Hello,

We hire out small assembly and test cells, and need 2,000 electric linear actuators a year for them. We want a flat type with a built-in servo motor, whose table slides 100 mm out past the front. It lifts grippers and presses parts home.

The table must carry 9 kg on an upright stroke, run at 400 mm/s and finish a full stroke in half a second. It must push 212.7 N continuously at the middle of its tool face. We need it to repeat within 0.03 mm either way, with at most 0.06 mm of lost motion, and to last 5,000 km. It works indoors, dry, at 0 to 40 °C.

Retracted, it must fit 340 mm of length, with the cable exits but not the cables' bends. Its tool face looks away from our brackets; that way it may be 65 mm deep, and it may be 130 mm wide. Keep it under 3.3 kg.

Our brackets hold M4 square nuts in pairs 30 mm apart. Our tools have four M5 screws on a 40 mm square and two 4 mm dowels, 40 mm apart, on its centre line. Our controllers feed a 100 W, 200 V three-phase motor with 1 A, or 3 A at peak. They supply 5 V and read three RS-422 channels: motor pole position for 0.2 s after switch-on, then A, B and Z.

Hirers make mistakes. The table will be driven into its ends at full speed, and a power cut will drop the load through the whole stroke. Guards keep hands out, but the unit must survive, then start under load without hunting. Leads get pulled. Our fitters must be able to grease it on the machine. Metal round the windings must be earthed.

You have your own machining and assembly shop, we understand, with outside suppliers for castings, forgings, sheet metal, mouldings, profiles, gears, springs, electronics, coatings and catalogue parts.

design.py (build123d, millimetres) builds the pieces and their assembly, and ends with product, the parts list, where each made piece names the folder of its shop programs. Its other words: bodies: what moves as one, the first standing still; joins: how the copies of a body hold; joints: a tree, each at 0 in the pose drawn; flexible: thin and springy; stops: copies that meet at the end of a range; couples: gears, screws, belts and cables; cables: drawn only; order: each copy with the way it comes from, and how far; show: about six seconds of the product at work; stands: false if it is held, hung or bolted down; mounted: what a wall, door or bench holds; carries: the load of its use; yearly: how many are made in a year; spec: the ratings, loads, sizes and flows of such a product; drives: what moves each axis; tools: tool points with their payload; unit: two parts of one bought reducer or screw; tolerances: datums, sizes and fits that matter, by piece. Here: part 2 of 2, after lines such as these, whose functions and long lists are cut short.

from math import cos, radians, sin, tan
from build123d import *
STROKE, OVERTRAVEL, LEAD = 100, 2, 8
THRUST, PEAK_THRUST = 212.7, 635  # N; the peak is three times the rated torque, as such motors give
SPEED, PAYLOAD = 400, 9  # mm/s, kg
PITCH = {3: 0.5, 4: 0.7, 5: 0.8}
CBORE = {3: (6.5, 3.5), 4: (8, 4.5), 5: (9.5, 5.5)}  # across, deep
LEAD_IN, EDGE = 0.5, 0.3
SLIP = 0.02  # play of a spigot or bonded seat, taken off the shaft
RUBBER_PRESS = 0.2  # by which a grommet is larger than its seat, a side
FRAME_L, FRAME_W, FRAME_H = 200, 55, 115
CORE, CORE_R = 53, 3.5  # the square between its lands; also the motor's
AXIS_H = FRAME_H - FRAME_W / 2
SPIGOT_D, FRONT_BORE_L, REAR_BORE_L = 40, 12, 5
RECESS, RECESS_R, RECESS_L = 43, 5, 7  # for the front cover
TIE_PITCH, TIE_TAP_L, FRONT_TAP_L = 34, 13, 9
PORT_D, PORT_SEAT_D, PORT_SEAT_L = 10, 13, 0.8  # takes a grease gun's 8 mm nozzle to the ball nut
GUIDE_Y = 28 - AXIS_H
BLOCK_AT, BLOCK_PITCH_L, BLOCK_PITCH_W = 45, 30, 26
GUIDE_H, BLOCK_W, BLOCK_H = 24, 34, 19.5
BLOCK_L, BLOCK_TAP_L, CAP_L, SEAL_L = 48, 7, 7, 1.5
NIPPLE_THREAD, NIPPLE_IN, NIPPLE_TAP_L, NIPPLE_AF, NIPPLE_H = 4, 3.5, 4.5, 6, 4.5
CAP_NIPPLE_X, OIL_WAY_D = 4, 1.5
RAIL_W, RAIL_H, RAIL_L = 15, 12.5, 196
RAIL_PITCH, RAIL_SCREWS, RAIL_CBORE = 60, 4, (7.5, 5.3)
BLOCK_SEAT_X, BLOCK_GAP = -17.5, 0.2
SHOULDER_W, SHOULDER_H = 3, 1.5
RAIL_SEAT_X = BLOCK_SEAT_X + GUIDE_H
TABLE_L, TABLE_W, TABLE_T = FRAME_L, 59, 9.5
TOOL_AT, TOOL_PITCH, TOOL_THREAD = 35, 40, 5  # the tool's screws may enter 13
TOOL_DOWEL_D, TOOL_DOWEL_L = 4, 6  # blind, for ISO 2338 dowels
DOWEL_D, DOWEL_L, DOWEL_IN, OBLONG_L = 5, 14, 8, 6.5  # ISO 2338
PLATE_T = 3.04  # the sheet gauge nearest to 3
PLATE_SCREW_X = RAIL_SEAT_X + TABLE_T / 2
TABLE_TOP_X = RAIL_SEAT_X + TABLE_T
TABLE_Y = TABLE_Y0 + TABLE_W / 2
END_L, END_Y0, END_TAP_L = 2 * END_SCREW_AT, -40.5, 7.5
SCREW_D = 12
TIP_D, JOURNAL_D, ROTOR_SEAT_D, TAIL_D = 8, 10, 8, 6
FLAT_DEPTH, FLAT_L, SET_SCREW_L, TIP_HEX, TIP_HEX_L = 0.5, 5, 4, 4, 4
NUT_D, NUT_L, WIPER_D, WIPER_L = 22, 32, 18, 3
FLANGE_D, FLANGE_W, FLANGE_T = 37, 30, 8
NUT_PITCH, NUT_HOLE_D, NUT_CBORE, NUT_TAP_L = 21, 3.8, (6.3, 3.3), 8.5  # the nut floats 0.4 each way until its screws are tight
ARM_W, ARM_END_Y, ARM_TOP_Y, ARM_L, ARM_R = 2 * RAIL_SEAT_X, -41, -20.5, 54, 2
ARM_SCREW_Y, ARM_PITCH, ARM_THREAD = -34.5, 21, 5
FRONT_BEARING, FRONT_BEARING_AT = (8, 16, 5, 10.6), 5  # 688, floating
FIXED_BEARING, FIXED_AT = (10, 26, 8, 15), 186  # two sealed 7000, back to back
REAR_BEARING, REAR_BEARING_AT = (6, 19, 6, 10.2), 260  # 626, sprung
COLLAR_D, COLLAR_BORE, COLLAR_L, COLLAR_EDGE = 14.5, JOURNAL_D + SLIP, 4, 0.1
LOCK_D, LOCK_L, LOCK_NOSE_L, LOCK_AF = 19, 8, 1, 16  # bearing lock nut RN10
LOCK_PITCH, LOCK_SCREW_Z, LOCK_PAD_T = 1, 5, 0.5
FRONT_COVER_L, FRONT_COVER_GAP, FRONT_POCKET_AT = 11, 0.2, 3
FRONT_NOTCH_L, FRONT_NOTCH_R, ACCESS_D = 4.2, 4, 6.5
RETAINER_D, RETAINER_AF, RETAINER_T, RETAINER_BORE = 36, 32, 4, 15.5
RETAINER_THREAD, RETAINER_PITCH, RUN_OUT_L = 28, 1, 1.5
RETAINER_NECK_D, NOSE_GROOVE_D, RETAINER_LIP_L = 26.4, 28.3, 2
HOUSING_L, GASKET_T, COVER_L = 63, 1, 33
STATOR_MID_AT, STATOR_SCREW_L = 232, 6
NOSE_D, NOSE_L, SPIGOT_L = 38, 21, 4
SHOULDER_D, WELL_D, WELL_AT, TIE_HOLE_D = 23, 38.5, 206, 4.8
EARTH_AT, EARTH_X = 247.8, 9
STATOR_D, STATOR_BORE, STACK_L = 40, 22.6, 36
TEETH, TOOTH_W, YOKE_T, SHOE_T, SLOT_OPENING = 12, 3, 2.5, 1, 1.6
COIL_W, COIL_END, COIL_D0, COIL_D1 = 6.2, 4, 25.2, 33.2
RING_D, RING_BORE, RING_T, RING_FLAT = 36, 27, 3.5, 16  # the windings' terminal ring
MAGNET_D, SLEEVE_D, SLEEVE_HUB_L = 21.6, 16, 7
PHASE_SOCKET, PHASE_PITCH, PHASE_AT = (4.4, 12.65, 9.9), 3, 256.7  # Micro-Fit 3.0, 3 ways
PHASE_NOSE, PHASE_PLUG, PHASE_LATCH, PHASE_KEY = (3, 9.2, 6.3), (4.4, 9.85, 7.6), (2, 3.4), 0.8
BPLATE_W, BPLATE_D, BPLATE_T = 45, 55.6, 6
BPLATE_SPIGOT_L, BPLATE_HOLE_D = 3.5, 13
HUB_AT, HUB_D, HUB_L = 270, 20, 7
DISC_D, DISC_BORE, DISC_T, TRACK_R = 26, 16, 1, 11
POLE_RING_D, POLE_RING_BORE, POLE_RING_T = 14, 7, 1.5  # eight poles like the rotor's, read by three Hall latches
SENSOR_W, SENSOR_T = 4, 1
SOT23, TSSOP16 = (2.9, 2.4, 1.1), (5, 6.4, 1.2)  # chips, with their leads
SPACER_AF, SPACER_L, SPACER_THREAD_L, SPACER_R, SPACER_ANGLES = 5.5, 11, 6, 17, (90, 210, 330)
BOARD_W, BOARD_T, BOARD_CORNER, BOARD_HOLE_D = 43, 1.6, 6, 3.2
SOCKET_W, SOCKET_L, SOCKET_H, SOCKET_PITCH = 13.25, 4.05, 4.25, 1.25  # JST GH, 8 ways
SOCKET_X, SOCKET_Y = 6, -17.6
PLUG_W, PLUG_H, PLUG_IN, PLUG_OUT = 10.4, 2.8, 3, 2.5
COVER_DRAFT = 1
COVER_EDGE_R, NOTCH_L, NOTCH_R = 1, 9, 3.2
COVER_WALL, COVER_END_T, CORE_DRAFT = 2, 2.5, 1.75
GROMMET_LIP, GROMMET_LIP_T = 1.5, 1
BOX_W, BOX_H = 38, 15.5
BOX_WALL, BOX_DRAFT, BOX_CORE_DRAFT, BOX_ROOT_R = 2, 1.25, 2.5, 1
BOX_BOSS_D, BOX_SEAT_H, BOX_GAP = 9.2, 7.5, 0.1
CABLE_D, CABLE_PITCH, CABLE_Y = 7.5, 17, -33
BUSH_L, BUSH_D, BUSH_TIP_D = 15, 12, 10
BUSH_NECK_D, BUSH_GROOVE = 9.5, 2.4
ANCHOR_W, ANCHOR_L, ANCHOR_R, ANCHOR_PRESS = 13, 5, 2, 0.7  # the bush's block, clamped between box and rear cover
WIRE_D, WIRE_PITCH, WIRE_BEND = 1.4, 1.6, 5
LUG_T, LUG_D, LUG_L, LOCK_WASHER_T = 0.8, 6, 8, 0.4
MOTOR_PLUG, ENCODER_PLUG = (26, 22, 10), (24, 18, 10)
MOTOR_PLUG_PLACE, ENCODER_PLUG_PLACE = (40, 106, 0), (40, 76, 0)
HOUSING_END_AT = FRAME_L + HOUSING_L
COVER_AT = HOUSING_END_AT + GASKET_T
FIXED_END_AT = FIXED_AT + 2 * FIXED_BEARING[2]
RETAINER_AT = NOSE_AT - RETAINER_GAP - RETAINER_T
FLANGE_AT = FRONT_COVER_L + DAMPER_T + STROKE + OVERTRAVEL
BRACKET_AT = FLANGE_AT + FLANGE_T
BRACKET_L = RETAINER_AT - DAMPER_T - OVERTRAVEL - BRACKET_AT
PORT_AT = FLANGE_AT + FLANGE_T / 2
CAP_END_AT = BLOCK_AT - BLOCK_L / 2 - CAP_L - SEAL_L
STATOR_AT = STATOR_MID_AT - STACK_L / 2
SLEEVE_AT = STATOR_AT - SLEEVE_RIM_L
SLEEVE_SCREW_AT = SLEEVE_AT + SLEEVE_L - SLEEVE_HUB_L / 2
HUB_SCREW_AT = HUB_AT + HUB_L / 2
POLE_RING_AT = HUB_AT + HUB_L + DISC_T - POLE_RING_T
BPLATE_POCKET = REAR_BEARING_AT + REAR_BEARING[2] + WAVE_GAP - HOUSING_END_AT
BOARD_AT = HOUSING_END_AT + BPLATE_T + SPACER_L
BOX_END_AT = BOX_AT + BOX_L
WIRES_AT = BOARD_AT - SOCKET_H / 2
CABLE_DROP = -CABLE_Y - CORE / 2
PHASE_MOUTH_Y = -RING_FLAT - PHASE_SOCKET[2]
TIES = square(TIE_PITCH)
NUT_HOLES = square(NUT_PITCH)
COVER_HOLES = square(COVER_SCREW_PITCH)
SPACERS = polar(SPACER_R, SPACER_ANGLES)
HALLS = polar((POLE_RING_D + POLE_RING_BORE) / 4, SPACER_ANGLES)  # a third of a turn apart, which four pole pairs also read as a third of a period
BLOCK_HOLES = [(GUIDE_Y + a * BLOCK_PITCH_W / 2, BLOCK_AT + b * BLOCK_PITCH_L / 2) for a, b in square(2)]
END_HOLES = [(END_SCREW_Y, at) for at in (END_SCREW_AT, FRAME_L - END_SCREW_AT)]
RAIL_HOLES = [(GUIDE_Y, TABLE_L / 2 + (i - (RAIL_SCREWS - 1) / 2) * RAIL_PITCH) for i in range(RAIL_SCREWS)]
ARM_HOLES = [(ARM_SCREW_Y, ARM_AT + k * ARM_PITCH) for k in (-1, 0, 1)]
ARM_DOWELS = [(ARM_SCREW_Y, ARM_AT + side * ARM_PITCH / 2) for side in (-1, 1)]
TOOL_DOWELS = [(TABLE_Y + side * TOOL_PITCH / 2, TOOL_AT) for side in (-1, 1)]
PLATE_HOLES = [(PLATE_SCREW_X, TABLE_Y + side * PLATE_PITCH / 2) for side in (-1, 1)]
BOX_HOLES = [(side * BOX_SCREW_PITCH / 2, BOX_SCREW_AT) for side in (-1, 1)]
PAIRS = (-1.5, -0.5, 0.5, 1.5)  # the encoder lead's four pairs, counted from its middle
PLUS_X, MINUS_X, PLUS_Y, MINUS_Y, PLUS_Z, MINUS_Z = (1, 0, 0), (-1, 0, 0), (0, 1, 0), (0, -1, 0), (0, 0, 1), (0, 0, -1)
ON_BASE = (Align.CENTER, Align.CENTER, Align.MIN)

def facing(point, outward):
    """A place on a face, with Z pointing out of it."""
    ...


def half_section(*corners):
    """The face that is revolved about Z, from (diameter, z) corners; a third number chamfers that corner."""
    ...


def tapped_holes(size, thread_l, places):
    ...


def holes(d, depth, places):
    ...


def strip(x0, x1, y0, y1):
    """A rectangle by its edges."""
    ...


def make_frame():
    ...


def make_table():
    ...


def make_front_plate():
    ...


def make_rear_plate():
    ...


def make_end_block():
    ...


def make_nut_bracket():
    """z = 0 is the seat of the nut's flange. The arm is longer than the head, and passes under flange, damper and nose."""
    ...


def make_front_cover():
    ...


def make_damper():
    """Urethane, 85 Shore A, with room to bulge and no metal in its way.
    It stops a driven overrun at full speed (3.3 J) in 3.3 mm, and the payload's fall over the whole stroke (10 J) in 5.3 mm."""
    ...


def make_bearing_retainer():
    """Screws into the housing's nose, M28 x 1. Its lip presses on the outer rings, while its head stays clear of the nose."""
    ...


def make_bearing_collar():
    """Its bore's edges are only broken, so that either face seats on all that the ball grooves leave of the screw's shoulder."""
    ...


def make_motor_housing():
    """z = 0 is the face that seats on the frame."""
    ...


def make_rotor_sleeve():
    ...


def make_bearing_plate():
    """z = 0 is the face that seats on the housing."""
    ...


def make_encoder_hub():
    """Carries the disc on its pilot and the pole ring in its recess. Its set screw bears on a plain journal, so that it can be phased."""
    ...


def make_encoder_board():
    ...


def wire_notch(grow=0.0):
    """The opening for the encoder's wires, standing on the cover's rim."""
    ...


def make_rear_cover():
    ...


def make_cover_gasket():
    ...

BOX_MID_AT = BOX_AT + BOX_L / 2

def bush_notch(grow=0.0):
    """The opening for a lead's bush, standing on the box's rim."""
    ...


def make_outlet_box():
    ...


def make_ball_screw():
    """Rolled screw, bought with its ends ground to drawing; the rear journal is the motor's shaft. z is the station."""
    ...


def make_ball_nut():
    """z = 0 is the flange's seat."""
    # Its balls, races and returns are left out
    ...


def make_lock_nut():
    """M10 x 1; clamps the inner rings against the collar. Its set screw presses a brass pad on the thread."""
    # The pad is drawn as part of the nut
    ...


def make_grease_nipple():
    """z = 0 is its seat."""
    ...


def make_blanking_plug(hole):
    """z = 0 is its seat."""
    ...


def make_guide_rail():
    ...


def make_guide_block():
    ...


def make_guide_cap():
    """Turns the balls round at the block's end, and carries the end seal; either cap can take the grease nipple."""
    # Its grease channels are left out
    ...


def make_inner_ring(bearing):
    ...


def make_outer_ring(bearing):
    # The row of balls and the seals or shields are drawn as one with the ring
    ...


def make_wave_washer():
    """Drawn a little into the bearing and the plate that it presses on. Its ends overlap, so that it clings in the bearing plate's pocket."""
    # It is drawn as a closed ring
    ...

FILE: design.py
def make_stator_core():
    with BuildPart() as core:
        with BuildSketch():
            Circle((STATOR_D - SLIP) / 2)
            Circle(STATOR_D / 2 - YOKE_T, mode=Mode.SUBTRACT)
            Circle(STATOR_BORE / 2 + SHOE_T)
            with PolarLocations((STATOR_D + STATOR_BORE - YOKE_T) / 4, TEETH):
                Rectangle((STATOR_D - STATOR_BORE - YOKE_T) / 2, TOOTH_W)
            Circle(STATOR_BORE / 2, mode=Mode.SUBTRACT)
            with PolarLocations(STATOR_BORE / 2, TEETH, start_angle=180 / TEETH):
                Rectangle(3 * SHOE_T, SLOT_OPENING, mode=Mode.SUBTRACT)
        extrude(amount=STACK_L)
    return core.part


def make_stator_winding():
    """Twelve coils and the terminal ring that joins them; the ring has a flat for the socket."""
    with BuildPart() as coil:
        with BuildSketch(Plane.YZ.offset(COIL_D0 / 2)):
            with Locations((0, STACK_L / 2)):
                RectangleRounded(COIL_W, STACK_L + 2 * COIL_END, COIL_W / 2 - 1)
                Rectangle(TOOTH_W, STACK_L, mode=Mode.SUBTRACT)
        extrude(amount=(COIL_D1 - COIL_D0) / 2)
    ring = STACK_L + COIL_END - 0.5
    with BuildPart() as winding:
        revolve(half_section((RING_BORE, ring), (RING_D, ring), (RING_D, ring + RING_T), (RING_BORE, ring + RING_T)))
        split(bisect_by=Plane.XZ.offset(RING_FLAT), keep=Keep.BOTTOM)
        with PolarLocations(0, TEETH):
            add(coil.part)
    return winding.part


def phase_nose(grow=0.0):
    """The plug's nose, with the cut corner that keys it."""
    with BuildSketch() as nose:
        Rectangle(PHASE_NOSE[0], PHASE_NOSE[1] + grow)
        chamfer(nose.vertices().group_by(Axis.X)[0].sort_by(Axis.Y)[0], PHASE_KEY)
    return nose.sketch


def make_phase_socket():
    """Comes soldered to the stator's terminal ring; z = 0 is its mouth."""
    nose = phase_nose()
    with BuildPart() as socket:
        Box(*PHASE_SOCKET, align=(Align.CENTER, Align.CENTER, Align.MAX))
        extrude(nose, PHASE_NOSE[2], dir=MINUS_Z, mode=Mode.SUBTRACT)
    return socket.part


def make_phase_plug():
    nose = phase_nose(2 * SLIP)
    with BuildPart() as plug:
        Box(*PHASE_PLUG, align=ON_BASE)
        extrude(nose, PHASE_NOSE[2], dir=MINUS_Z)
        with Locations((PHASE_PLUG[0] / 2, 0, 0)):
            Box(*PHASE_LATCH, PHASE_PLUG[2] - 1, align=(Align.MIN, Align.CENTER, Align.MIN))
    return plug.part


def make_board_spacer():
    """z = 0 is its seat; the stud points to -Z."""
    with BuildPart() as spacer:
        with BuildSketch():
            RegularPolygon(SPACER_AF / 2, 6, major_radius=False)
        extrude(amount=SPACER_L)
        revolve(half_section((0, -SPACER_THREAD_L), (3, -SPACER_THREAD_L, EDGE), (3, 0), (0, 0)))
        tapped_holes(3, SPACER_THREAD_L, [Pos(0, 0, SPACER_L)])
    return spacer.part


def make_tube(outside, bore, length):
    with BuildPart() as tube:
        revolve(half_section((bore, 0), (outside, 0), (outside, length), (bore, length)))
    return tube.part


def make_encoder_sensor():
    with BuildPart() as sensor:
        Box(SENSOR_W, SENSOR_W, SENSOR_T, align=(Align.CENTER, Align.CENTER, Align.MAX))
    return sensor.part


def make_chip(size):
    """Stands on z = 0."""
    with BuildPart() as chip:
        Box(*size, align=ON_BASE)
    return chip.part


def make_board_socket():
    """Hangs under z = 0, with its mouth at y = 0, toward -Y."""
    with BuildPart() as socket:
        Box(SOCKET_W, SOCKET_L, SOCKET_H, align=(Align.CENTER, Align.MIN, Align.MAX))
        with Locations((0, 0, -SOCKET_H / 2)):
            Box(PLUG_W, 2 * PLUG_IN, PLUG_H, mode=Mode.SUBTRACT)
    return socket.part


def make_board_plug():
    with BuildPart() as plug:
        with Locations((0, 0, -SOCKET_H / 2)):
            Box(PLUG_W + 0.04, PLUG_IN, PLUG_H, align=(Align.CENTER, Align.MIN, Align.CENTER))
            Box(PLUG_W + 1, PLUG_OUT, PLUG_H + 1, align=(Align.CENTER, Align.MAX, Align.CENTER))
    return plug.part


def make_cable_bush():
    """Comes moulded on its lead; z = 0 is the outside of the box's wall.
    The box's screws squeeze its block against the rear cover, and the block bears on the box's wall against a pull."""
    neck = bush_notch(RUBBER_PRESS).moved(Rot(0, 0, 180) * Pos(0, -CABLE_DROP))
    floor, cover = CABLE_DROP + BOX_WALL - BOX_H, CABLE_DROP + (BOX_END_AT - ANCHOR_L - COVER_AT) * tan(radians(COVER_DRAFT))
    with BuildPart() as bush:
        extrude(neck, BUSH_GROOVE, dir=MINUS_Z)
        with BuildSketch(Plane.XY.offset(-BUSH_GROOVE)):
            with Locations((0, (floor + cover) / 2)):
                RectangleRounded(ANCHOR_W, cover - floor + 2 * ANCHOR_PRESS, ANCHOR_R)
        extrude(amount=-ANCHOR_L)
        revolve(half_section((0, 0), (BUSH_D, 0), (BUSH_TIP_D, BUSH_L, EDGE), (0, BUSH_L)))
        holes(CABLE_D, BUSH_L + BUSH_GROOVE + ANCHOR_L, [Pos(0, 0, BUSH_L)])
    return bush.part


def make_encoder_grommet():
    """Closes the rear cover's notch round the wires, and stands on the gasket; drawn in the cover's coordinates."""
    neck, lip = wire_notch(RUBBER_PRESS), wire_notch(GROMMET_LIP)
    outer = CORE / 2 - RUBBER_PRESS
    with BuildPart() as grommet:
        extrude(Plane.XZ.offset(outer) * lip, GROMMET_LIP_T, dir=MINUS_Y)
        extrude(Plane.XZ.offset(outer) * neck, COVER_WALL, dir=PLUS_Y)
        extrude(Plane.XZ.offset(outer - COVER_WALL) * lip, GROMMET_LIP_T, dir=PLUS_Y)
        holes(WIRE_D, COVER_WALL + 2 * GROMMET_LIP_T, [facing((SOCKET_X + 2 * SOCKET_PITCH * k, -outer - GROMMET_LIP_T, WIRES_AT - COVER_AT), MINUS_Y) for k in PAIRS])
    return grommet.part


def make_earth_lug():
    with BuildPart() as lug:
        with BuildSketch():
            Circle(LUG_D / 2)
            add(strip(0, LUG_L, -1.5, 1.5))
            Circle(1.6, mode=Mode.SUBTRACT)
        extrude(amount=LUG_T)
        with Locations((LUG_L, 0, 0)):
            Box(4, 3, 3, align=(Align.MAX, Align.CENTER, Align.MIN))
    return lug.part


def make_lead_plug(size, ways):
    """Lies on z = 0; the lead enters at x = 0 and the keyed face looks to +X."""
    length, width, height = size
    with BuildPart() as plug:
        Box(length, width, height, align=(Align.MIN, Align.CENTER, Align.MIN))
        chamfer(plug.edges().filter_by(Axis.X).group_by(Axis.Z)[-1], 1.5)
        with Locations((length / 2, 0, height)):
            Box(length / 2, 5, 2, align=ON_BASE)
        with BuildSketch(Plane.YZ.offset(length)):
            with Locations((0, height / 2)):
                with GridLocations((width - 3) / ways[0], height / 2.5, *ways):
                    Rectangle(2.4, 2.4)
        extrude(amount=-8, mode=Mode.SUBTRACT)
    return plug.part


def with_hex(section, across, top, depth):
    with BuildPart() as screw:
        revolve(section)
        with BuildSketch(Plane.XY.offset(top)):
            RegularPolygon(across / 2, 6, major_radius=False)
        extrude(amount=-depth, mode=Mode.SUBTRACT)
    return screw.part


def make_cap_screw(d, length):
    head, key = {3: (5.5, 2.5), 4: (7, 3), 5: (8.5, 4)}[d]
    return with_hex(half_section((0, -length), (d, -length, 0.12 * d), (d, 0), (head, 0), (head, d, 0.1 * d), (0, d)), key, d, 0.55 * d)


def make_countersunk_screw(length):
    return with_hex(half_section((0, -length), (3, -length, 0.3), (3, -1.86), (6.72, 0), (0, 0)), 2, 0, 1.3)


def make_set_screw(d, length):
    return with_hex(half_section((0, -length), (d, -length, 0.12 * d), (d, 0), (0, 0)), d / 2, 0, 0.39 * length)


def make_dowel():
    with BuildPart() as dowel:
        revolve(half_section((0, 0), (DOWEL_D, 0, LEAD_IN), (DOWEL_D, DOWEL_L, LEAD_IN), (0, DOWEL_L)))
    return dowel.part


# ---------------------------------------------------------------- assembly

ON_SCREW = Location(Plane(origin=(0, 0, AXIS_H), x_dir=(0, 1, 0), z_dir=(1, 0, 0)))


def station(at, x=0, y=0, outward=None):
    return ON_SCREW * (facing((x, y, at), outward) if outward else Pos(x, y, at))


def point(at, x=0, y=0):
    return [at, x, AXIS_H + y]


def underneath(at, x=0):
    """On the motor's underside, with X along the screw and Z down."""
    return Location(Plane(origin=point(at, x, -CORE / 2), x_dir=(1, 0, 0), z_dir=(0, 0, -1)))


if __name__ == "__main__":
    end_block, damper, bush = make_end_block(), make_damper(), make_cable_bush()
    fixed_inner, fixed_outer = make_inner_ring(FIXED_BEARING), make_outer_ring(FIXED_BEARING)
    fixed_pair = [station(FIXED_AT + k * FIXED_BEARING[2]) for k in (0, 1)]
    spacer, wiper, guide_cap = make_board_spacer(), make_tube(WIPER_D + 2 * SLIP, SCREW_D + 0.1, WIPER_L), make_guide_cap()
    m3x6, m3x12, m3x30 = (make_cap_screw(3, length) for length in (6, 12, 30))
    m4x10, m4x14, m4x80 = (make_cap_screw(4, length) for length in (10, 14, 80))
    m5x12, dowel, nipple, access_plug = make_cap_screw(ARM_THREAD, 12), make_dowel(), make_grease_nipple(), make_blanking_plug(ACCESS_D)
    plate_screw, stator_screw, hub_screw = make_countersunk_screw(8), make_set_screw(4, STATOR_SCREW_L), make_set_screw(3, SET_SCREW_L)
    socket_place = station(BOARD_AT, SOCKET_X, SOCKET_Y - SOCKET_L / 2)
    phase_place = underneath(PHASE_AT) * Pos(0, 0, -PHASE_MOUTH_Y - CORE / 2)
    stator_screw_r = (STATOR_D - SLIP) / 2 + STATOR_SCREW_L
    small_chip, large_chip = make_chip(SOT23), make_chip(TSSOP16)

    assembly = Compound(children=[
        station(0) * make_frame(),  # Frame-1
        station(0) * make_front_cover(),  # Front cover-1
        station(FRONT_COVER_L) * damper,  # Damper-1
        station(RETAINER_AT) * Rot(180, 0, 0) * damper,  # Damper-2
        *[station(0, x, y, MINUS_Z) * access_plug for x, y in NUT_HOLES],  # Access plug
        station(PORT_AT, CORE / 2 - PORT_SEAT_L, 0, PLUS_X) * make_blanking_plug(PORT_D),  # Port plug-1
        *[station(at - END_L / 2) * end_block for _, at in END_HOLES],  # End block
        station(BLOCK_AT, BLOCK_SEAT_X, GUIDE_Y) * make_guide_block(),  # Guide block-1
        *[station(BLOCK_AT, BLOCK_SEAT_X, GUIDE_Y) * Rot(turn, 0, 0) * Pos(0, 0, BLOCK_L / 2) * guide_cap for turn in (0, 180)],  # Guide cap
        station(CAP_END_AT, BLOCK_SEAT_X + CAP_NIPPLE_X, GUIDE_Y, MINUS_Z) * nipple,  # Grease nipple-1
        station(FRAME_L) * make_motor_housing(),  # Motor housing-1
        station(RETAINER_AT) * make_bearing_retainer(),  # Bearing retainer-1
        station(STATOR_AT) * make_stator_core(),  # Motor stator-1
        station(STATOR_AT) * make_stator_winding(),  # Stator winding-1
        phase_place * make_phase_socket(),  # Phase socket-1
        phase_place * make_phase_plug(),  # Phase plug-1
        station(HOUSING_END_AT) * make_bearing_plate(),  # Bearing plate-1
        station(REAR_BEARING_AT + REAR_BEARING[2]) * make_wave_washer(),  # Wave washer-1
        station(FRONT_BEARING_AT) * make_outer_ring(FRONT_BEARING),  # Front bearing outer ring-1
        *[place * fixed_outer for place in fixed_pair],  # Fixed bearing outer ring
        station(REAR_BEARING_AT) * make_outer_ring(REAR_BEARING),  # Rear bearing outer ring-1
        *[station(BOARD_AT - SPACER_L, x, y) * spacer for x, y in SPACERS],  # Board spacer
        station(BOARD_AT) * make_encoder_board(),  # Encoder board-1
        station(BOARD_AT, -TRACK_R) * make_encoder_sensor(),  # Encoder sensor-1
        *[station(BOARD_AT, x, y, MINUS_Z) * small_chip for x, y in HALLS],  # Hall latch
        station(BOARD_AT + BOARD_T, 0, -8) * small_chip,  # Start timer-1
        station(BOARD_AT + BOARD_T, -5) * large_chip,  # Channel switch-1
        station(BOARD_AT + BOARD_T, 5) * large_chip,  # Line driver-1
        socket_place * make_board_socket(),  # Board socket-1
        socket_place * make_board_plug(),  # Board plug-1
        station(HOUSING_END_AT) * make_cover_gasket(),  # Cover gasket-1
        station(COVER_AT) * make_rear_cover(),  # Rear cover-1
        underneath(BOX_MID_AT) * make_outlet_box(),  # Outlet box-1
        *[station(BOX_END_AT, side * CABLE_PITCH / 2, CABLE_Y) * bush for side in (-1, 1)],  # Cable bush
        station(COVER_AT) * make_encoder_grommet(),  # Encoder grommet-1
        underneath(EARTH_AT, EARTH_X) * Pos(0, 0, LOCK_WASHER_T) * Rot(0, 0, 90) * make_earth_lug(),  # Earth lug-1
        Location(MOTOR_PLUG_PLACE) * make_lead_plug(MOTOR_PLUG, (4, 1)),  # Motor plug-1
        Location(ENCODER_PLUG_PLACE) * make_lead_plug(ENCODER_PLUG, (4, 2)),  # Encoder plug-1

        station(0) * make_ball_screw(),  # Ball screw-1
        station(FRONT_BEARING_AT) * make_inner_ring(FRONT_BEARING),  # Front bearing inner ring-1
        station(FIXED_AT - COLLAR_L) * make_bearing_collar(),  # Bearing collar-1
        *[place * fixed_inner for place in fixed_pair],  # Fixed bearing inner ring
        station(FIXED_END_AT) * make_lock_nut(),  # Lock nut-1
        station(SLEEVE_AT) * make_rotor_sleeve(),  # Rotor sleeve-1
        station(STATOR_AT) * make_tube(MAGNET_D, SLEEVE_D, STACK_L),  # Motor rotor-1
        station(REAR_BEARING_AT) * make_inner_ring(REAR_BEARING),  # Rear bearing inner ring-1
        station(HUB_AT) * make_encoder_hub(),  # Encoder hub-1
        station(HUB_AT + HUB_L) * make_tube(DISC_D, DISC_BORE, DISC_T),  # Encoder disc-1
        station(POLE_RING_AT) * make_tube(POLE_RING_D - 2 * SLIP, POLE_RING_BORE, POLE_RING_T),  # Pole ring-1

        station(0) * make_table(),  # Table-1
        station(-PLATE_T) * make_front_plate(),  # Front plate-1
        station(TABLE_L) * make_rear_plate(),  # Rear plate-1
        station(TABLE_L / 2, RAIL_SEAT_X, GUIDE_Y) * make_guide_rail(),  # Guide rail-1
        station(BRACKET_AT) * make_nut_bracket(),  # Nut bracket-1
        station(BRACKET_AT) * Rot(180, 0, 0) * make_ball_nut(),  # Ball nut-1
        station(PORT_AT, FLANGE_W / 2, 0, PLUS_X) * nipple,  # Grease nipple-2
        *[station(at) * wiper for at in (FLANGE_AT, FLANGE_AT + NUT_L - WIPER_L)],  # Nut wiper
        *[station(at, RAIL_SEAT_X - DOWEL_IN, y, PLUS_X) * dowel for y, at in ARM_DOWELS],  # Dowel

        *[station(at, CBORE[4][1] - CORE / 2, y, MINUS_X) * m4x10 for y, at in BLOCK_HOLES],  # Block screw
        *[station(at, CBORE[3][1] - CORE / 2, y, MINUS_X) * m3x12 for y, at in END_HOLES],  # End screw
        *[station(FRONT_NOTCH_L, x, y, MINUS_Z) * m4x10 for x, y in TIES],  # Front cover screw
        *[station(HOUSING_END_AT + BPLATE_T, x, y) * m4x80 for x, y in TIES],  # Tie bolt
        station(STATOR_MID_AT, -stator_screw_r, 0, MINUS_X) * stator_screw,  # Stator screw-1
        station(STATOR_MID_AT, 0, stator_screw_r, PLUS_Y) * stator_screw,  # Stator screw-2
        *[station(BOARD_AT + BOARD_T, x, y) * m3x6 for x, y in SPACERS],  # Board screw
        *[station(COVER_AT + COVER_L - NOTCH_L, x, y) * m3x30 for x, y in COVER_HOLES],  # Cover screw
        *[station(at, x, -CORE / 2 - BOX_SEAT_H, MINUS_Y) * m3x12 for x, at in BOX_HOLES],  # Box screw
        underneath(EARTH_AT, EARTH_X) * make_tube(LUG_D, 3.2, LOCK_WASHER_T),  # Toothed washer-1
        station(EARTH_AT, EARTH_X, -CORE / 2 - LUG_T - LOCK_WASHER_T, MINUS_Y) * m3x6,  # Earth screw-1
        station(SLEEVE_SCREW_AT, 0, ROTOR_SEAT_D / 2 - FLAT_DEPTH + SET_SCREW_L, PLUS_Y) * hub_screw,  # Set screw-1
        station(HUB_SCREW_AT, (TAIL_D - SLIP) / 2 + SET_SCREW_L, 0, PLUS_X) * hub_screw,  # Set screw-2
        station(FIXED_END_AT + LOCK_SCREW_Z, 0, JOURNAL_D / 2 + LOCK_PAD_T + SET_SCREW_L, PLUS_Y) * hub_screw,  # Set screw-3
        *[station(FLANGE_AT + NUT_CBORE[1], x, y, MINUS_Z) * m3x12 for x, y in NUT_HOLES],  # Nut screw
        *[station(at, RAIL_SEAT_X - RAIL_H + RAIL_CBORE[1], y, MINUS_X) * m4x14 for y, at in RAIL_HOLES],  # Rail screw
        *[station(at, TABLE_TOP_X - CBORE[ARM_THREAD][1], y, PLUS_X) * m5x12 for y, at in ARM_HOLES],  # Bracket screw
        *[station(at, x, y, way) * plate_screw for at, way in ((-PLATE_T, MINUS_Z), (TABLE_L + PLATE_T, PLUS_Z)) for x, y in PLATE_HOLES],  # Plate screw
    ])


def copies(name, count, first=1):
    return [f"{name}-{k}" for k in range(first, first + count)]


def put(names, way, travel):
    return {"put": [names] if isinstance(names, str) else names, "from": way, "travel": travel}


def made(folder, material, finish):
    return {"folder": folder, "material": material, "finish": finish}


def screw(standard):
    return {"bought": standard, "finish": "nickel"}


def thread(d, start, end, pitch=None, male=False):
    return {"male": male, "d": d, "pitch": pitch or PITCH[d], "from": list(start), "to": list(end)}


FRONT, REAR, BACK, FACE, UP, DOWN = [-1, 0, 0], [1, 0, 0], [0, 1, 0], [0, -1, 0], [0, 0, 1], [0, 0, -1]
EXTRUDED, BAR, SHEET, STEEL = "aluminium 6063-T6", "aluminium 6061-T6", "aluminium 5052-H32", "free-cutting steel 11SMnPb30"
RUBBER, URETHANE, DIE_CAST = "rubber NBR", "TPU", "aluminium A380"
ANODISED = "anodised aluminium"
BALL_SCREW = "rolled ball screw 12 x 8, grade C10, with flanged nut and machined ends, balls selected for 0.02 mm of axial play at most, 90% efficiency assured"
GUIDE = "profile rail guide size 15, 196 long, class H, with one lightly preloaded ball block, 14 kN dynamic"
MOTOR = "frameless servo motor 40 x 36, 8 poles, 100 W 200 V, 0.318 N m, 3000 rpm, with its socket"
ANGULAR = "angular contact ball bearing 7000-2RS, 10 x 26 x 8, sealed and greased for life, matched back to back"

JACKET_AT = BOX_END_AT - BUSH_GROOVE - ANCHOR_L
PHASE_END_Y = PHASE_MOUTH_Y - PHASE_PLUG[2]
EARTH_Y, EARTH_LANE_X = -CORE / 2 - LOCK_WASHER_T - 1.5, -6.4
PLUG_END_Y = SOCKET_Y - SOCKET_L / 2 - PLUG_OUT


def cable(d, colour, *way):
    return {"d": d, "finish": colour, "through": [["frame", list(at), list(heading)] for at, heading in way]}


def phase_wire(k, colour):
    return cable(WIRE_D, colour, (point(JACKET_AT, WIRE_PITCH * k - CABLE_PITCH / 2, CABLE_Y), FRONT),
                 (point(PHASE_AT + WIRE_BEND, PHASE_PITCH * k, PHASE_END_Y - WIRE_BEND), FRONT), (point(PHASE_AT, PHASE_PITCH * k, PHASE_END_Y), UP))


def earth_wire():
    """The longest core, with a slack loop, so that it is the last to part."""
    return cable(WIRE_D, "green plastic", (point(JACKET_AT, -CABLE_PITCH / 2, CABLE_Y + WIRE_PITCH), FRONT), (point(272, -13, EARTH_Y - 2), FRONT),
                 (point(260, EARTH_LANE_X, EARTH_Y - 1), FRONT), (point(EARTH_AT + 7, EARTH_LANE_X, EARTH_Y), FRONT), (point(EARTH_AT, EARTH_X - LUG_L, EARTH_Y), BACK))


def encoder_pair(k, colour):
    # Each twisted pair is drawn as one wire
    across = SOCKET_X + 2 * SOCKET_PITCH * k
    return cable(WIRE_D, colour, (point(JACKET_AT, CABLE_PITCH / 2 + WIRE_PITCH * k, CABLE_Y), FRONT),
                 (point(WIRES_AT, across, -CORE / 2 - GROMMET_LIP_T), UP), (point(WIRES_AT, across, PLUG_END_Y), UP))


product = {
    "name": "Flat-table electric linear actuator, 100 W, 100 mm stroke",
    "yearly": 2000,
    "pieces": {
        "Frame": made("frame", EXTRUDED, ANODISED),
        "Table": made("table", EXTRUDED, ANODISED),
        "Front plate": made("front_plate", SHEET, ANODISED),
        "Rear plate": made("rear_plate", SHEET, ANODISED),
        "End block": made("end_block", BAR, ANODISED),
        "Nut bracket": made("nut_bracket", EXTRUDED, "aluminium"),
        "Front cover": made("front_cover", BAR, ANODISED),
        "Damper": made("damper", URETHANE, "black rubber"),
        "Bearing retainer": {**made("bearing_retainer", STEEL, "blackened steel"),
                             "threads": [thread(RETAINER_THREAD, (0, 0, FIXED_AT - RETAINER_AT - RETAINER_LIP_L), (0, 0, RETAINER_T + RUN_OUT_L), RETAINER_PITCH, male=True)]},
        "Bearing collar": made("bearing_collar", STEEL, "blackened steel"),
        "Motor housing": {**made("motor_housing", EXTRUDED, ANODISED),
                          "threads": [thread(RETAINER_THREAD, (0, 0, -NOSE_L), (0, 0, FIXED_AT - FRAME_L - RUN_OUT_L), RETAINER_PITCH)]},
        "Rotor sleeve": made("rotor_sleeve", STEEL, "blackened steel"),
        "Bearing plate": made("bearing_plate", BAR, "aluminium"),
        "Encoder hub": made("encoder_hub", BAR, "aluminium"),
        "Encoder board": made("encoder_board", "FR4", "green"),
        "Cover gasket": made("cover_gasket", RUBBER, "black rubber"),
        "Rear cover": made("rear_cover", DIE_CAST, "silver paint"),
        "Outlet box": made("outlet_box", DIE_CAST, "silver paint"),

        "Ball screw": {"bought": BALL_SCREW, "material": "steel", "finish": "steel", "grams": 170,
                       "threads": [thread(JOURNAL_D, (0, 0, SLEEVE_AT), (0, 0, FIXED_END_AT - 1), LOCK_PITCH, male=True)]},
        "Ball nut": {"bought": BALL_SCREW, "material": "steel", "finish": "steel", "grams": 82,
                     "threads": [thread(NIPPLE_THREAD, (FLANGE_W / 2, 0, FLANGE_T / 2), (FLANGE_W / 2 - NIPPLE_TAP_L, 0, FLANGE_T / 2))]},
        "Nut wiper": {"bought": BALL_SCREW, "material": "plastic", "finish": "blue plastic", "grams": 0.6},
        "Lock nut": {"bought": "bearing lock nut RN10, M10 x 1, with brass locking pad", "material": "steel", "finish": "blackened steel", "grams": 10,
                     "threads": [thread(JOURNAL_D, (0, 0, 0), (0, 0, LOCK_L), LOCK_PITCH), thread(3, (0, LOCK_D / 2, LOCK_SCREW_Z), (0, LOCK_D / 2 - SET_SCREW_L, LOCK_SCREW_Z))]},
        "Guide cap": {"bought": GUIDE, "material": "plastic", "finish": "black plastic", "grams": 6,
                      "threads": [thread(NIPPLE_THREAD, (CAP_NIPPLE_X, 0, CAP_L + SEAL_L), (CAP_NIPPLE_X, 0, CAP_L + SEAL_L - NIPPLE_TAP_L))]},
        "Guide rail": {"bought": GUIDE, "material": "steel", "finish": "steel", "grams": 240},
        "Guide block": {"bought": GUIDE, "material": "steel", "finish": "steel", "grams": 170,
                        "threads": [thread(4, (0, y - GUIDE_Y, at - BLOCK_AT), (BLOCK_TAP_L, y - GUIDE_Y, at - BLOCK_AT)) for y, at in BLOCK_HOLES]},
        "Grease nipple": {"bought": "grease nipple M4 for a push-type gun", "material": "brass", "finish": "brass", "grams": 1,
                          "threads": [thread(NIPPLE_THREAD, (0, 0, 0), (0, 0, -NIPPLE_IN), male=True)]},
        "Access plug": {"bought": "rubber blanking plug for a 6.5 mm hole", "material": "rubber", "finish": "black rubber", "grams": 0.2},
        "Port plug": {"bought": "rubber blanking plug for a 10 mm hole", "material": "rubber", "finish": "black rubber", "grams": 0.3},
        "Motor stator": {"bought": MOTOR, "material": "steel", "finish": "blackened steel", "grams": 145},
        "Stator winding": {"bought": MOTOR, "material": "copper", "finish": "copper", "grams": 60},
        "Phase socket": {"bought": MOTOR, "material": "plastic", "finish": "black plastic", "grams": 1},
        "Phase plug": {"bought": "Micro-Fit 3.0 keyed latching plug 43645-0300, 3 ways, 600 V 5 A", "material": "plastic", "finish": "black plastic", "grams": 0.8},
        "Motor rotor": {"bought": MOTOR, "material": "NdFeB magnet", "finish": "nickel", "grams": 45},
        "Fixed bearing inner ring": {"bought": ANGULAR, "material": "steel", "finish": "steel", "grams": 6},
        "Fixed bearing outer ring": {"bought": ANGULAR, "material": "steel", "finish": "steel", "grams": 13},
        "Front bearing inner ring": {"bought": "BEARING 688"},
        "Front bearing outer ring": {"bought": "BEARING 688"},
        "Rear bearing inner ring": {"bought": "BEARING 626"},
        "Rear bearing outer ring": {"bought": "BEARING 626"},
        "Wave washer": {"bought": "overlap-type wave washer for a 19 mm bearing seat, 3 mm free", "material": "spring steel", "finish": "blackened steel", "grams": 0.2, "flexible": True},
        "Encoder disc": {"bought": "reflective glass code disc 26 x 16, 1024 lines with index", "material": "glass", "finish": "chrome", "grams": 0.8},

        "Pole ring": {"bought": "ring magnet 14 x 7 x 1.5, 8 poles on its face", "material": "bonded NdFeB magnet", "finish": "black plastic", "grams": 1},
        "Encoder sensor": {"bought": "reflective optical incremental encoder sensor 5 V, A B Z, 4 x interpolation", "material": "plastic", "finish": "black plastic", "grams": 0.1},
        # The board's tracks and small passive parts are left out
        "Hall latch": {"bought": "Hall latch 5 V, SOT-23", "material": "plastic", "finish": "black plastic", "grams": 0.01},
        "Start timer": {"bought": "reset timer 5 V, 0.2 s, SOT-23", "material": "plastic", "finish": "black plastic", "grams": 0.01},
        "Channel switch": {"bought": "quad 2-to-1 selector 74HC157, TSSOP-16", "material": "plastic", "finish": "black plastic", "grams": 0.06},
        "Line driver": {"bought": "quad RS-422 line driver AM26C31, TSSOP-16", "material": "plastic", "finish": "black plastic", "grams": 0.06},
        "Board socket": {"bought": "JST GH socket SM08B-GHS-TB, 8 ways", "material": "plastic", "finish": "white plastic", "grams": 0.3},
        "Board plug": {"bought": "JST GH latching plug GHR-08V-S, 8 ways", "material": "plastic", "finish": "white plastic", "grams": 0.2},
        "Board spacer": {"bought": "hexagon standoff M3 x 11, male and female", "material": "brass", "finish": "brass", "grams": 2.4,
                         "threads": [thread(3, (0, 0, 0), (0, 0, -SPACER_THREAD_L), male=True), thread(3, (0, 0, SPACER_L), (0, 0, SPACER_L - SPACER_THREAD_L))]},
        "Cable bush": {"bought": "strain relief grommet, moulded on the 7.5 mm lead", "material": "rubber", "finish": "black rubber", "grams": 2},
        "Encoder grommet": {"bought": "slide-in grommet 12 x 17 for a 2 mm wall, four wire holes", "material": "rubber", "finish": "black rubber", "grams": 1.1},
        "Earth lug": {"bought": "crimp ring terminal M3, 0.5 mm2", "material": "copper", "finish": "tin", "grams": 0.5},
        "Motor plug": {"bought": "keyed motor plug, 4 ways, 250 V 5 A", "material": "plastic", "finish": "black plastic", "grams": 6},
        "Encoder plug": {"bought": "keyed encoder plug, 8 ways, shielded", "material": "plastic", "finish": "black plastic", "grams": 5},
        "Dowel": {"bought": "ISO2338 5x14"},
        # The screws go in with thread locker, all but the earth screw
        "Block screw": screw("ISO4762 M4x10"),
        "End screw": screw("ISO4762 M3x12"),
        "Front cover screw": screw("ISO4762 M4x10"),
        "Tie bolt": screw("ISO4762 M4x80"),
        "Stator screw": screw("ISO4026 M4x6"),
        "Board screw": screw("ISO4762 M3x6"),
        "Cover screw": screw("ISO4762 M3x30"),
        "Box screw": screw("ISO4762 M3x12"),
        "Earth screw": screw("ISO4762 M3x6"),
        "Toothed washer": {"bought": "toothed lock washer DIN 6798 M3", "material": "spring steel", "finish": "zinc steel", "grams": 0.06},
        "Set screw": screw("ISO4026 M3x4"),
        "Nut screw": screw("ISO4762 M3x12"),
        "Rail screw": screw("ISO4762 M4x14"),
        "Bracket screw": screw("ISO4762 M5x12"),
        "Plate screw": screw("ISO10642 M3x8"),
    },
    "bodies": {
        "frame": ["Frame-1"],
        "table": ["Table-1", "Front plate-1", "Rear plate-1", "Guide rail-1", "Nut bracket-1", "Ball nut-1", *copies("Nut wiper", 2), "Grease nipple-2", *copies("Dowel", 2),
                  *copies("Nut screw", 4), *copies("Rail screw", 4), *copies("Bracket screw", 3), *copies("Plate screw", 4)],
        "screw": ["Ball screw-1", "Front bearing inner ring-1", "Bearing collar-1", *copies("Fixed bearing inner ring", 2), "Lock nut-1", "Rotor sleeve-1",
                  "Motor rotor-1", "Rear bearing inner ring-1", "Encoder hub-1", "Encoder disc-1", "Pole ring-1", *copies("Set screw", 3)],
    },
    "joins": [
        ["Damper-1", "Front cover-1", "press"], ["Damper-2", "Bearing retainer-1", "press"],
        ["Motor stator-1", "Motor housing-1", "glue"], ["Motor rotor-1", "Rotor sleeve-1", "glue"], ["Rotor sleeve-1", "Ball screw-1", "glue"],
        ["Encoder disc-1", "Encoder hub-1", "glue"], ["Pole ring-1", "Encoder hub-1", "glue"],
        ["Front bearing inner ring-1", "Ball screw-1", "press"], ["Rear bearing inner ring-1", "Ball screw-1", "press"],
        *[[pin, "Nut bracket-1", "press"] for pin in copies("Dowel", 2)], *[[ring, "Ball nut-1", "press"] for ring in copies("Nut wiper", 2)],
        *[[plug, "Front cover-1", "press"] for plug in copies("Access plug", 4)], ["Port plug-1", "Frame-1", "press"],
        *[[cap, "Guide block-1", "press"] for cap in copies("Guide cap", 2)],
        ["Encoder sensor-1", "Encoder board-1", "solder"], ["Board socket-1", "Encoder board-1", "solder"],
        *[[chip, "Encoder board-1", "solder"] for chip in (*copies("Hall latch", 3), "Start timer-1", "Channel switch-1", "Line driver-1")],
        ["Board plug-1", "Board socket-1", "press"], ["Phase plug-1", "Phase socket-1", "press"],
    ],
    "joints": [
        {"name": "table", "type": "slide", "on": "frame", "moves": "table", "at": point(BLOCK_AT, RAIL_SEAT_X - RAIL_H / 2, GUIDE_Y), "axis": FRONT, "range": [-OVERTRAVEL, STROKE + OVERTRAVEL]},
        {"name": "screw", "type": "hinge", "on": "frame", "moves": "screw", "at": point(FIXED_AT + FIXED_BEARING[2]), "axis": REAR},
    ],
    "couples": [{"follows": "screw", "drive": "table", "ratio": 360 / LEAD, "between": ["Ball screw-1", "Ball nut-1"], "unit": True}],
    "stops": [{"joint": "table", "at": STROKE + OVERTRAVEL, "between": ["Ball nut-1", "Damper-1"]},
              {"joint": "table", "at": -OVERTRAVEL, "between": ["Nut bracket-1", "Damper-2"]}],
    "drives": [{"joint": "table", "by": ["Motor stator-1", "Motor rotor-1"], "rated": THRUST, "peak": PEAK_THRUST, "speed": SPEED, "brake": False}],
    "tools": [{"on": "Table-1", "at": point(TOOL_AT, TABLE_TOP_X, TABLE_Y), "payload_kg": PAYLOAD}],
    # Supply rails, both from the controller in its own cabinet, which holds the breaker, the overload trips and the stop contactor:
    #   200 V three-phase from its servo amplifier, 1 A rated and 3 A peak: motor plug, 4 x 0.5 mm2 lead, keyed phase plug, U V W to the
    #     stator's socket. The stop contactor cuts this rail, and its break contacts short the phases, which brakes the motor.
    #     Earth has its own screw in the housing, with a toothed washer under the lug; frame, rear cover and outlet box are bonded to
    #     the housing through their bare seats and screws.
    #   5 V, 0.15 A: encoder plug, four pairs (supply and three RS-422 channels) in a screen that is earthed at the controller, board plug,
    #     resettable fuse, encoder board. It is a wire-saving encoder: for 0.2 s after switch-on the channels carry the rotor's pole
    #     position U V W from three Hall latches, so the motor starts under load with no search; then they carry A, B and Z from the
    #     optical sensor. The controller gives 4.75 to 5.25 V, and its extension cable's supply pair has 0.6 ohm at most, out and back.
    # There is no limit switch or fan. The axis homes gently on its rear damper and backs off to the first Z, 1 to 3 mm away; the
    # offset from there to zero is measured at the final test and stored in the controller.
    # The box also holds the lock screw, ISO 4762 M5 x 45 of class 12.9. It is in the frame only while an upright axis is greased.
    "cables": [
        cable(CABLE_D, "black rubber", (point(JACKET_AT, -CABLE_PITCH / 2, CABLE_Y), REAR), (point(BOX_END_AT + BUSH_L, -CABLE_PITCH / 2, CABLE_Y), REAR),
              ((349, 38, 31), (0, 0.8, -0.6)), ((312, 70, 8), (-0.97, 0.2, 0.1)), ((282, 80, 52), (-0.3, 0.1, 0.95)), ((215, 82, 97), FRONT), ((40, 82, 95), FRONT),
              ((-14, 94, 48), (0, 0.2, -1)), ((MOTOR_PLUG_PLACE[0], MOTOR_PLUG_PLACE[1], MOTOR_PLUG[2] / 2), REAR)),
        cable(CABLE_D, "black rubber", (point(JACKET_AT, CABLE_PITCH / 2, CABLE_Y), REAR), (point(BOX_END_AT + BUSH_L, CABLE_PITCH / 2, CABLE_Y), REAR),
              ((337, 38, 31), (0, 0.7, -0.7)), ((305, 59, 9), (-0.97, 0.15, 0.15)), ((274, 69, 51), (-0.3, 0.1, 0.95)), ((212, 74, 92), FRONT), ((42, 74, 90), FRONT),
              ((-6, 75, 46), DOWN), ((ENCODER_PLUG_PLACE[0], ENCODER_PLUG_PLACE[1], ENCODER_PLUG[2] / 2), REAR)),
        *[phase_wire(k, colour) for k, colour in ((-1, "red plastic"), (0, "white plastic"), (1, "black plastic"))],
        earth_wire(),
        *[encoder_pair(k, colour) for k, colour in zip(PAIRS, ("red plastic", "blue plastic", "yellow plastic", "orange plastic"))],
    ],
    "order": [
        {"put": ["Frame-1"]},
        {"group": "drive", "steps": [
            {"put": ["Ball screw-1", "Ball nut-1", *copies("Nut wiper", 2)]},
            put("Grease nipple-2", BACK, 10),
            {"group": "bracket", "steps": [{"put": ["Nut bracket-1"]}, put(copies("Dowel", 2), BACK, 15)]},
            put("@bracket", REAR, 160),
            put(["Front bearing inner ring-1", "Front bearing outer ring-1"], FRONT, 15),
            {"group": "retainer", "steps": [{"put": ["Bearing retainer-1"]}, put("Damper-2", FRONT, 10)]},
            put("@retainer", REAR, 120),
            put("Bearing collar-1", REAR, 100),
            put(["Fixed bearing inner ring-1", "Fixed bearing outer ring-1"], REAR, 100),
            put(["Fixed bearing inner ring-2", "Fixed bearing outer ring-2"], REAR, 90),
            put("Lock nut-1", REAR, 80),  # 4 N m, which clamps with 2 kN
            put("Set screw-3", UP, 10),
            {"group": "rotor", "steps": [{"put": ["Rotor sleeve-1"]}, put("Motor rotor-1", REAR, 50)]},
            put("@rotor", REAR, 75),
            put("Set screw-1", UP, 10),
            put(["Rear bearing inner ring-1", "Rear bearing outer ring-1"], REAR, 25),
            {"group": "motor", "steps": [
                {"put": ["Motor housing-1"]},
                put(["Motor stator-1", "Stator winding-1", "Phase socket-1"], REAR, 60),
                put("Stator screw-1", FACE, 10),  # 0.8 N m
                put("Stator screw-2", UP, 10),
            ]},
            # A fixture keeps the magnet off the stator, and the retainer is turned into the nose by its flats, with thread locker: 20 N m, which clamps with 3.5 kN.
            # Screw, bearings and rotor come out again the same way, as one spare part
            put("@motor", REAR, 105),
        ]},
        put("@drive", REAR, 205),
        {"group": "plate", "steps": [{"put": ["Bearing plate-1"]}, put("Wave washer-1", FRONT, 15)]},
        put("@plate", REAR, 25),
        put(copies("Tie bolt", 4), REAR, 90),
        put("End block-1", FRONT, 15),
        {"put": ["End block-2"], "path": [[0, 0, -6], [0, 50, 0]]},
        put(copies("End screw", 2), FACE, 15),
        {"group": "slide", "steps": [
            {"put": ["Table-1"]},
            put("Guide rail-1", FACE, 30),
            put(copies("Rail screw", 4), FACE, 25),
            put(["Guide block-1", *copies("Guide cap", 2)], FRONT, 85),
            put("Grease nipple-1", FRONT, 20),
            put("Front plate-1", FRONT, 10),
            put(copies("Plate screw", 2), FRONT, 12),
            put("Rear plate-1", REAR, 10),
            put(copies("Plate screw", 2, 3), REAR, 12),
        ]},
        put("@slide", BACK, 50),
        put(copies("Block screw", 4), FACE, 20),
        put(copies("Bracket screw", 3), BACK, 20),  # 5 N m
        {"group": "front", "steps": [{"put": ["Front cover-1"]}, put("Damper-1", REAR, 10)]},
        put("@front", FRONT, 30),
        put(copies("Front cover screw", 4), FRONT, 20),
        # Both ends of the screw are now housed, and the nut has found its line. Its screws go in through the cover and are tightened
        # at once, 1.3 N m: with the table run out they lie 25 mm deep, and a 150 mm hexagon screwdriver reaches them even at home
        put(copies("Nut screw", 4), FRONT, 145),
        put(copies("Access plug", 4), FRONT, 10),
        put("Port plug-1", BACK, 10),
        put("Cover gasket-1", REAR, 30),
        put(copies("Board spacer", 3), REAR, 15),
        # Disc and pole ring are bonded in a jig, with the index on the edge of a pole
        {"group": "disc", "steps": [{"put": ["Encoder hub-1"]}, put("Encoder disc-1", REAR, 5), put("Pole ring-1", REAR, 5)]},
        put("@disc", REAR, 15),  # set to a gauge from the bearing plate, 1 from the sensor
        {"group": "board", "steps": [{"put": ["Encoder board-1"]}, put(["Encoder sensor-1", "Board socket-1", *copies("Hall latch", 3)], FRONT, 10),
                                     put(["Start timer-1", "Channel switch-1", "Line driver-1"], REAR, 10)]},
        put("@board", REAR, 15),
        put(copies("Board screw", 3), REAR, 15),
        put("Toothed washer-1", DOWN, 10),
        put("Earth lug-1", DOWN, 10),
        put("Earth screw-1", DOWN, 10),
        put("Phase plug-1", DOWN, 15),
        put("Board plug-1", DOWN, 15),
        # Direct current in the winding holds the rotor on a pole. That happens every 2 mm of travel: at the place 1 to 3 mm from the
        # rear damper the hub is turned until Z shows, and locked. This phases both the poles and the home position
        put("Set screw-2", BACK, 10),
        put("Encoder grommet-1", DOWN, 15),
        put("Rear cover-1", REAR, 35),
        put(copies("Cover screw", 4), REAR, 40),
        put(copies("Cable bush", 2), DOWN, 20),
        put("Outlet box-1", DOWN, 20),
        put(copies("Box screw", 2), DOWN, 25),
        put(["Motor plug-1", "Encoder plug-1"], UP, 20),
    ],
    "show": [{"move": {"table": STROKE}, "seconds": 1.5}, {"move": {"table": 0}, "seconds": 1.5},
             {"move": {"table": STROKE / 2}, "seconds": 0.8}, {"move": {"table": STROKE}, "seconds": 0.8}, {"move": {"table": 0}, "seconds": 1.4}],
    "stands": False,
    "mounted": ["Frame-1"],
    "carries": [{"on": ["Table-1"], "newtons": round(PAYLOAD * 9.81)}],
    "spec": {"grams": 2900, "volts": 200, "watts": 100, "celsius": [0, 40], "rpm": 60 * SPEED / LEAD,
             "loads": [{"on": "Table-1", "newtons": THRUST, "way": REAR, "at": point(TOOL_AT, TABLE_TOP_X, TABLE_Y)}]},
    # The screw's bores are placed from the guide's seat and shoulder, so that screw and rail run parallel within 0.02 over the stroke.
    # What is left across the axis, 0.3 at the worst, lies within the nut's float
    "tolerances": {
        "Frame": {"general": "ISO 2768-mK",
                  "datums": [[BLOCK_SEAT_X, GUIDE_Y + BLOCK_PITCH_W / 2, BLOCK_AT], [BLOCK_SEAT_X + SHOULDER_H / 2, GUIDE_Y - BLOCK_W / 2, BLOCK_AT], [0, CORE / 2 - 2, FRAME_L]],
                  "features": [{"at": [0, 0, at], "d": SPIGOT_D, "size": "H7", "position": 0.03} for at in (FRONT_BORE_L - 2, FRAME_L - 2)]},
        "Table": {"general": "ISO 2768-mK",
                  "datums": [[RAIL_SEAT_X, GUIDE_Y, TABLE_L / 2], [RAIL_SEAT_X - SHOULDER_H / 2, GUIDE_Y - RAIL_W / 2, TABLE_L / 2], [PLATE_SCREW_X, TABLE_Y, 0]],
                  "features": [{"at": [RAIL_SEAT_X, ARM_SCREW_Y, TABLE_L / 2], "place": 0.02},
                               {"at": [PLATE_SCREW_X, *ARM_DOWELS[0]], "d": DOWEL_D + SLIP, "size": "H7", "position": 0.03},
                               *[{"at": [PLATE_SCREW_X, ARM_SCREW_Y + side * (DOWEL_D + SLIP) / 2, ARM_DOWELS[1][1]], "place": 0.02} for side in (-1, 1)],
                               *[{"at": [TABLE_TOP_X - TOOL_DOWEL_L / 2, y, at], "d": TOOL_DOWEL_D, "size": "H7", "position": 0.05} for y, at in TOOL_DOWELS]]},
        "Nut bracket": {"general": "ISO 2768-mK",
                        "datums": [[ARM_W / 2, ARM_TOP_Y - 4, BRACKET_L / 2], *[[0, y, at - BRACKET_AT] for y, at in ARM_DOWELS]],
                        "features": [{"at": [0, FLANGE_W / 2 - 1, 0], "place": 0.02},
                                     *[{"at": [0, y, at - BRACKET_AT], "d": DOWEL_D - SLIP, "size": "H7", "position": 0.02} for y, at in ARM_DOWELS],
                                     *[{"at": [x, y, NUT_TAP_L / 2], "d": 3, "position": 0.15} for x, y in NUT_HOLES]]},
        "Motor housing": {"general": "ISO 2768-mK", "datums": [[0, CORE / 2 - 2, 0], [0, (SPIGOT_D - SLIP) / 2, -2]],
                          "features": [{"at": [0, (SPIGOT_D - SLIP) / 2, -2], "size": "js6"},
                                       {"at": [0, 0, -NOSE_L / 2], "d": FIXED_BEARING[1], "size": "H7", "position": 0.02, "ra": 0.8},
                                       {"at": [0, 0, HOUSING_L / 2], "d": STATOR_D, "size": "H7", "position": 0.04},
                                       {"at": [0, (SHOULDER_D + FIXED_BEARING[1]) / 4, FIXED_END_AT - FRAME_L], "place": 0.05},
                                       {"at": [0, CORE / 2 - 2, HOUSING_L], "place": 0.05}]},
        "Front cover": {"general": "ISO 2768-mK", "datums": [[TIE_PITCH / 2, TIE_PITCH / 2 - 4, RECESS_L], [0, (SPIGOT_D - SLIP) / 2, RECESS_L + 2]],
                        "features": [{"at": [0, (SPIGOT_D - SLIP) / 2, RECESS_L + 2], "size": "js6"},
                                     {"at": [0, 0, FRONT_BEARING_AT + 3], "d": FRONT_BEARING[1], "size": "H7", "position": 0.02, "ra": 0.8}]},
        "Bearing plate": {"general": "ISO 2768-mK", "datums": [[0, BPLATE_W / 2 - 2, 0], [0, (STATOR_D - SLIP) / 2, -2]],
                          "features": [{"at": [0, (STATOR_D - SLIP) / 2, -2], "size": "js6"},
                                       {"at": [0, 0, 0], "d": REAR_BEARING[1], "size": "H7", "position": 0.02, "ra": 0.8},
                                       {"at": [0, (BPLATE_HOLE_D + REAR_BEARING[1]) / 4, BPLATE_POCKET], "place": 0.05}]},
    },
}
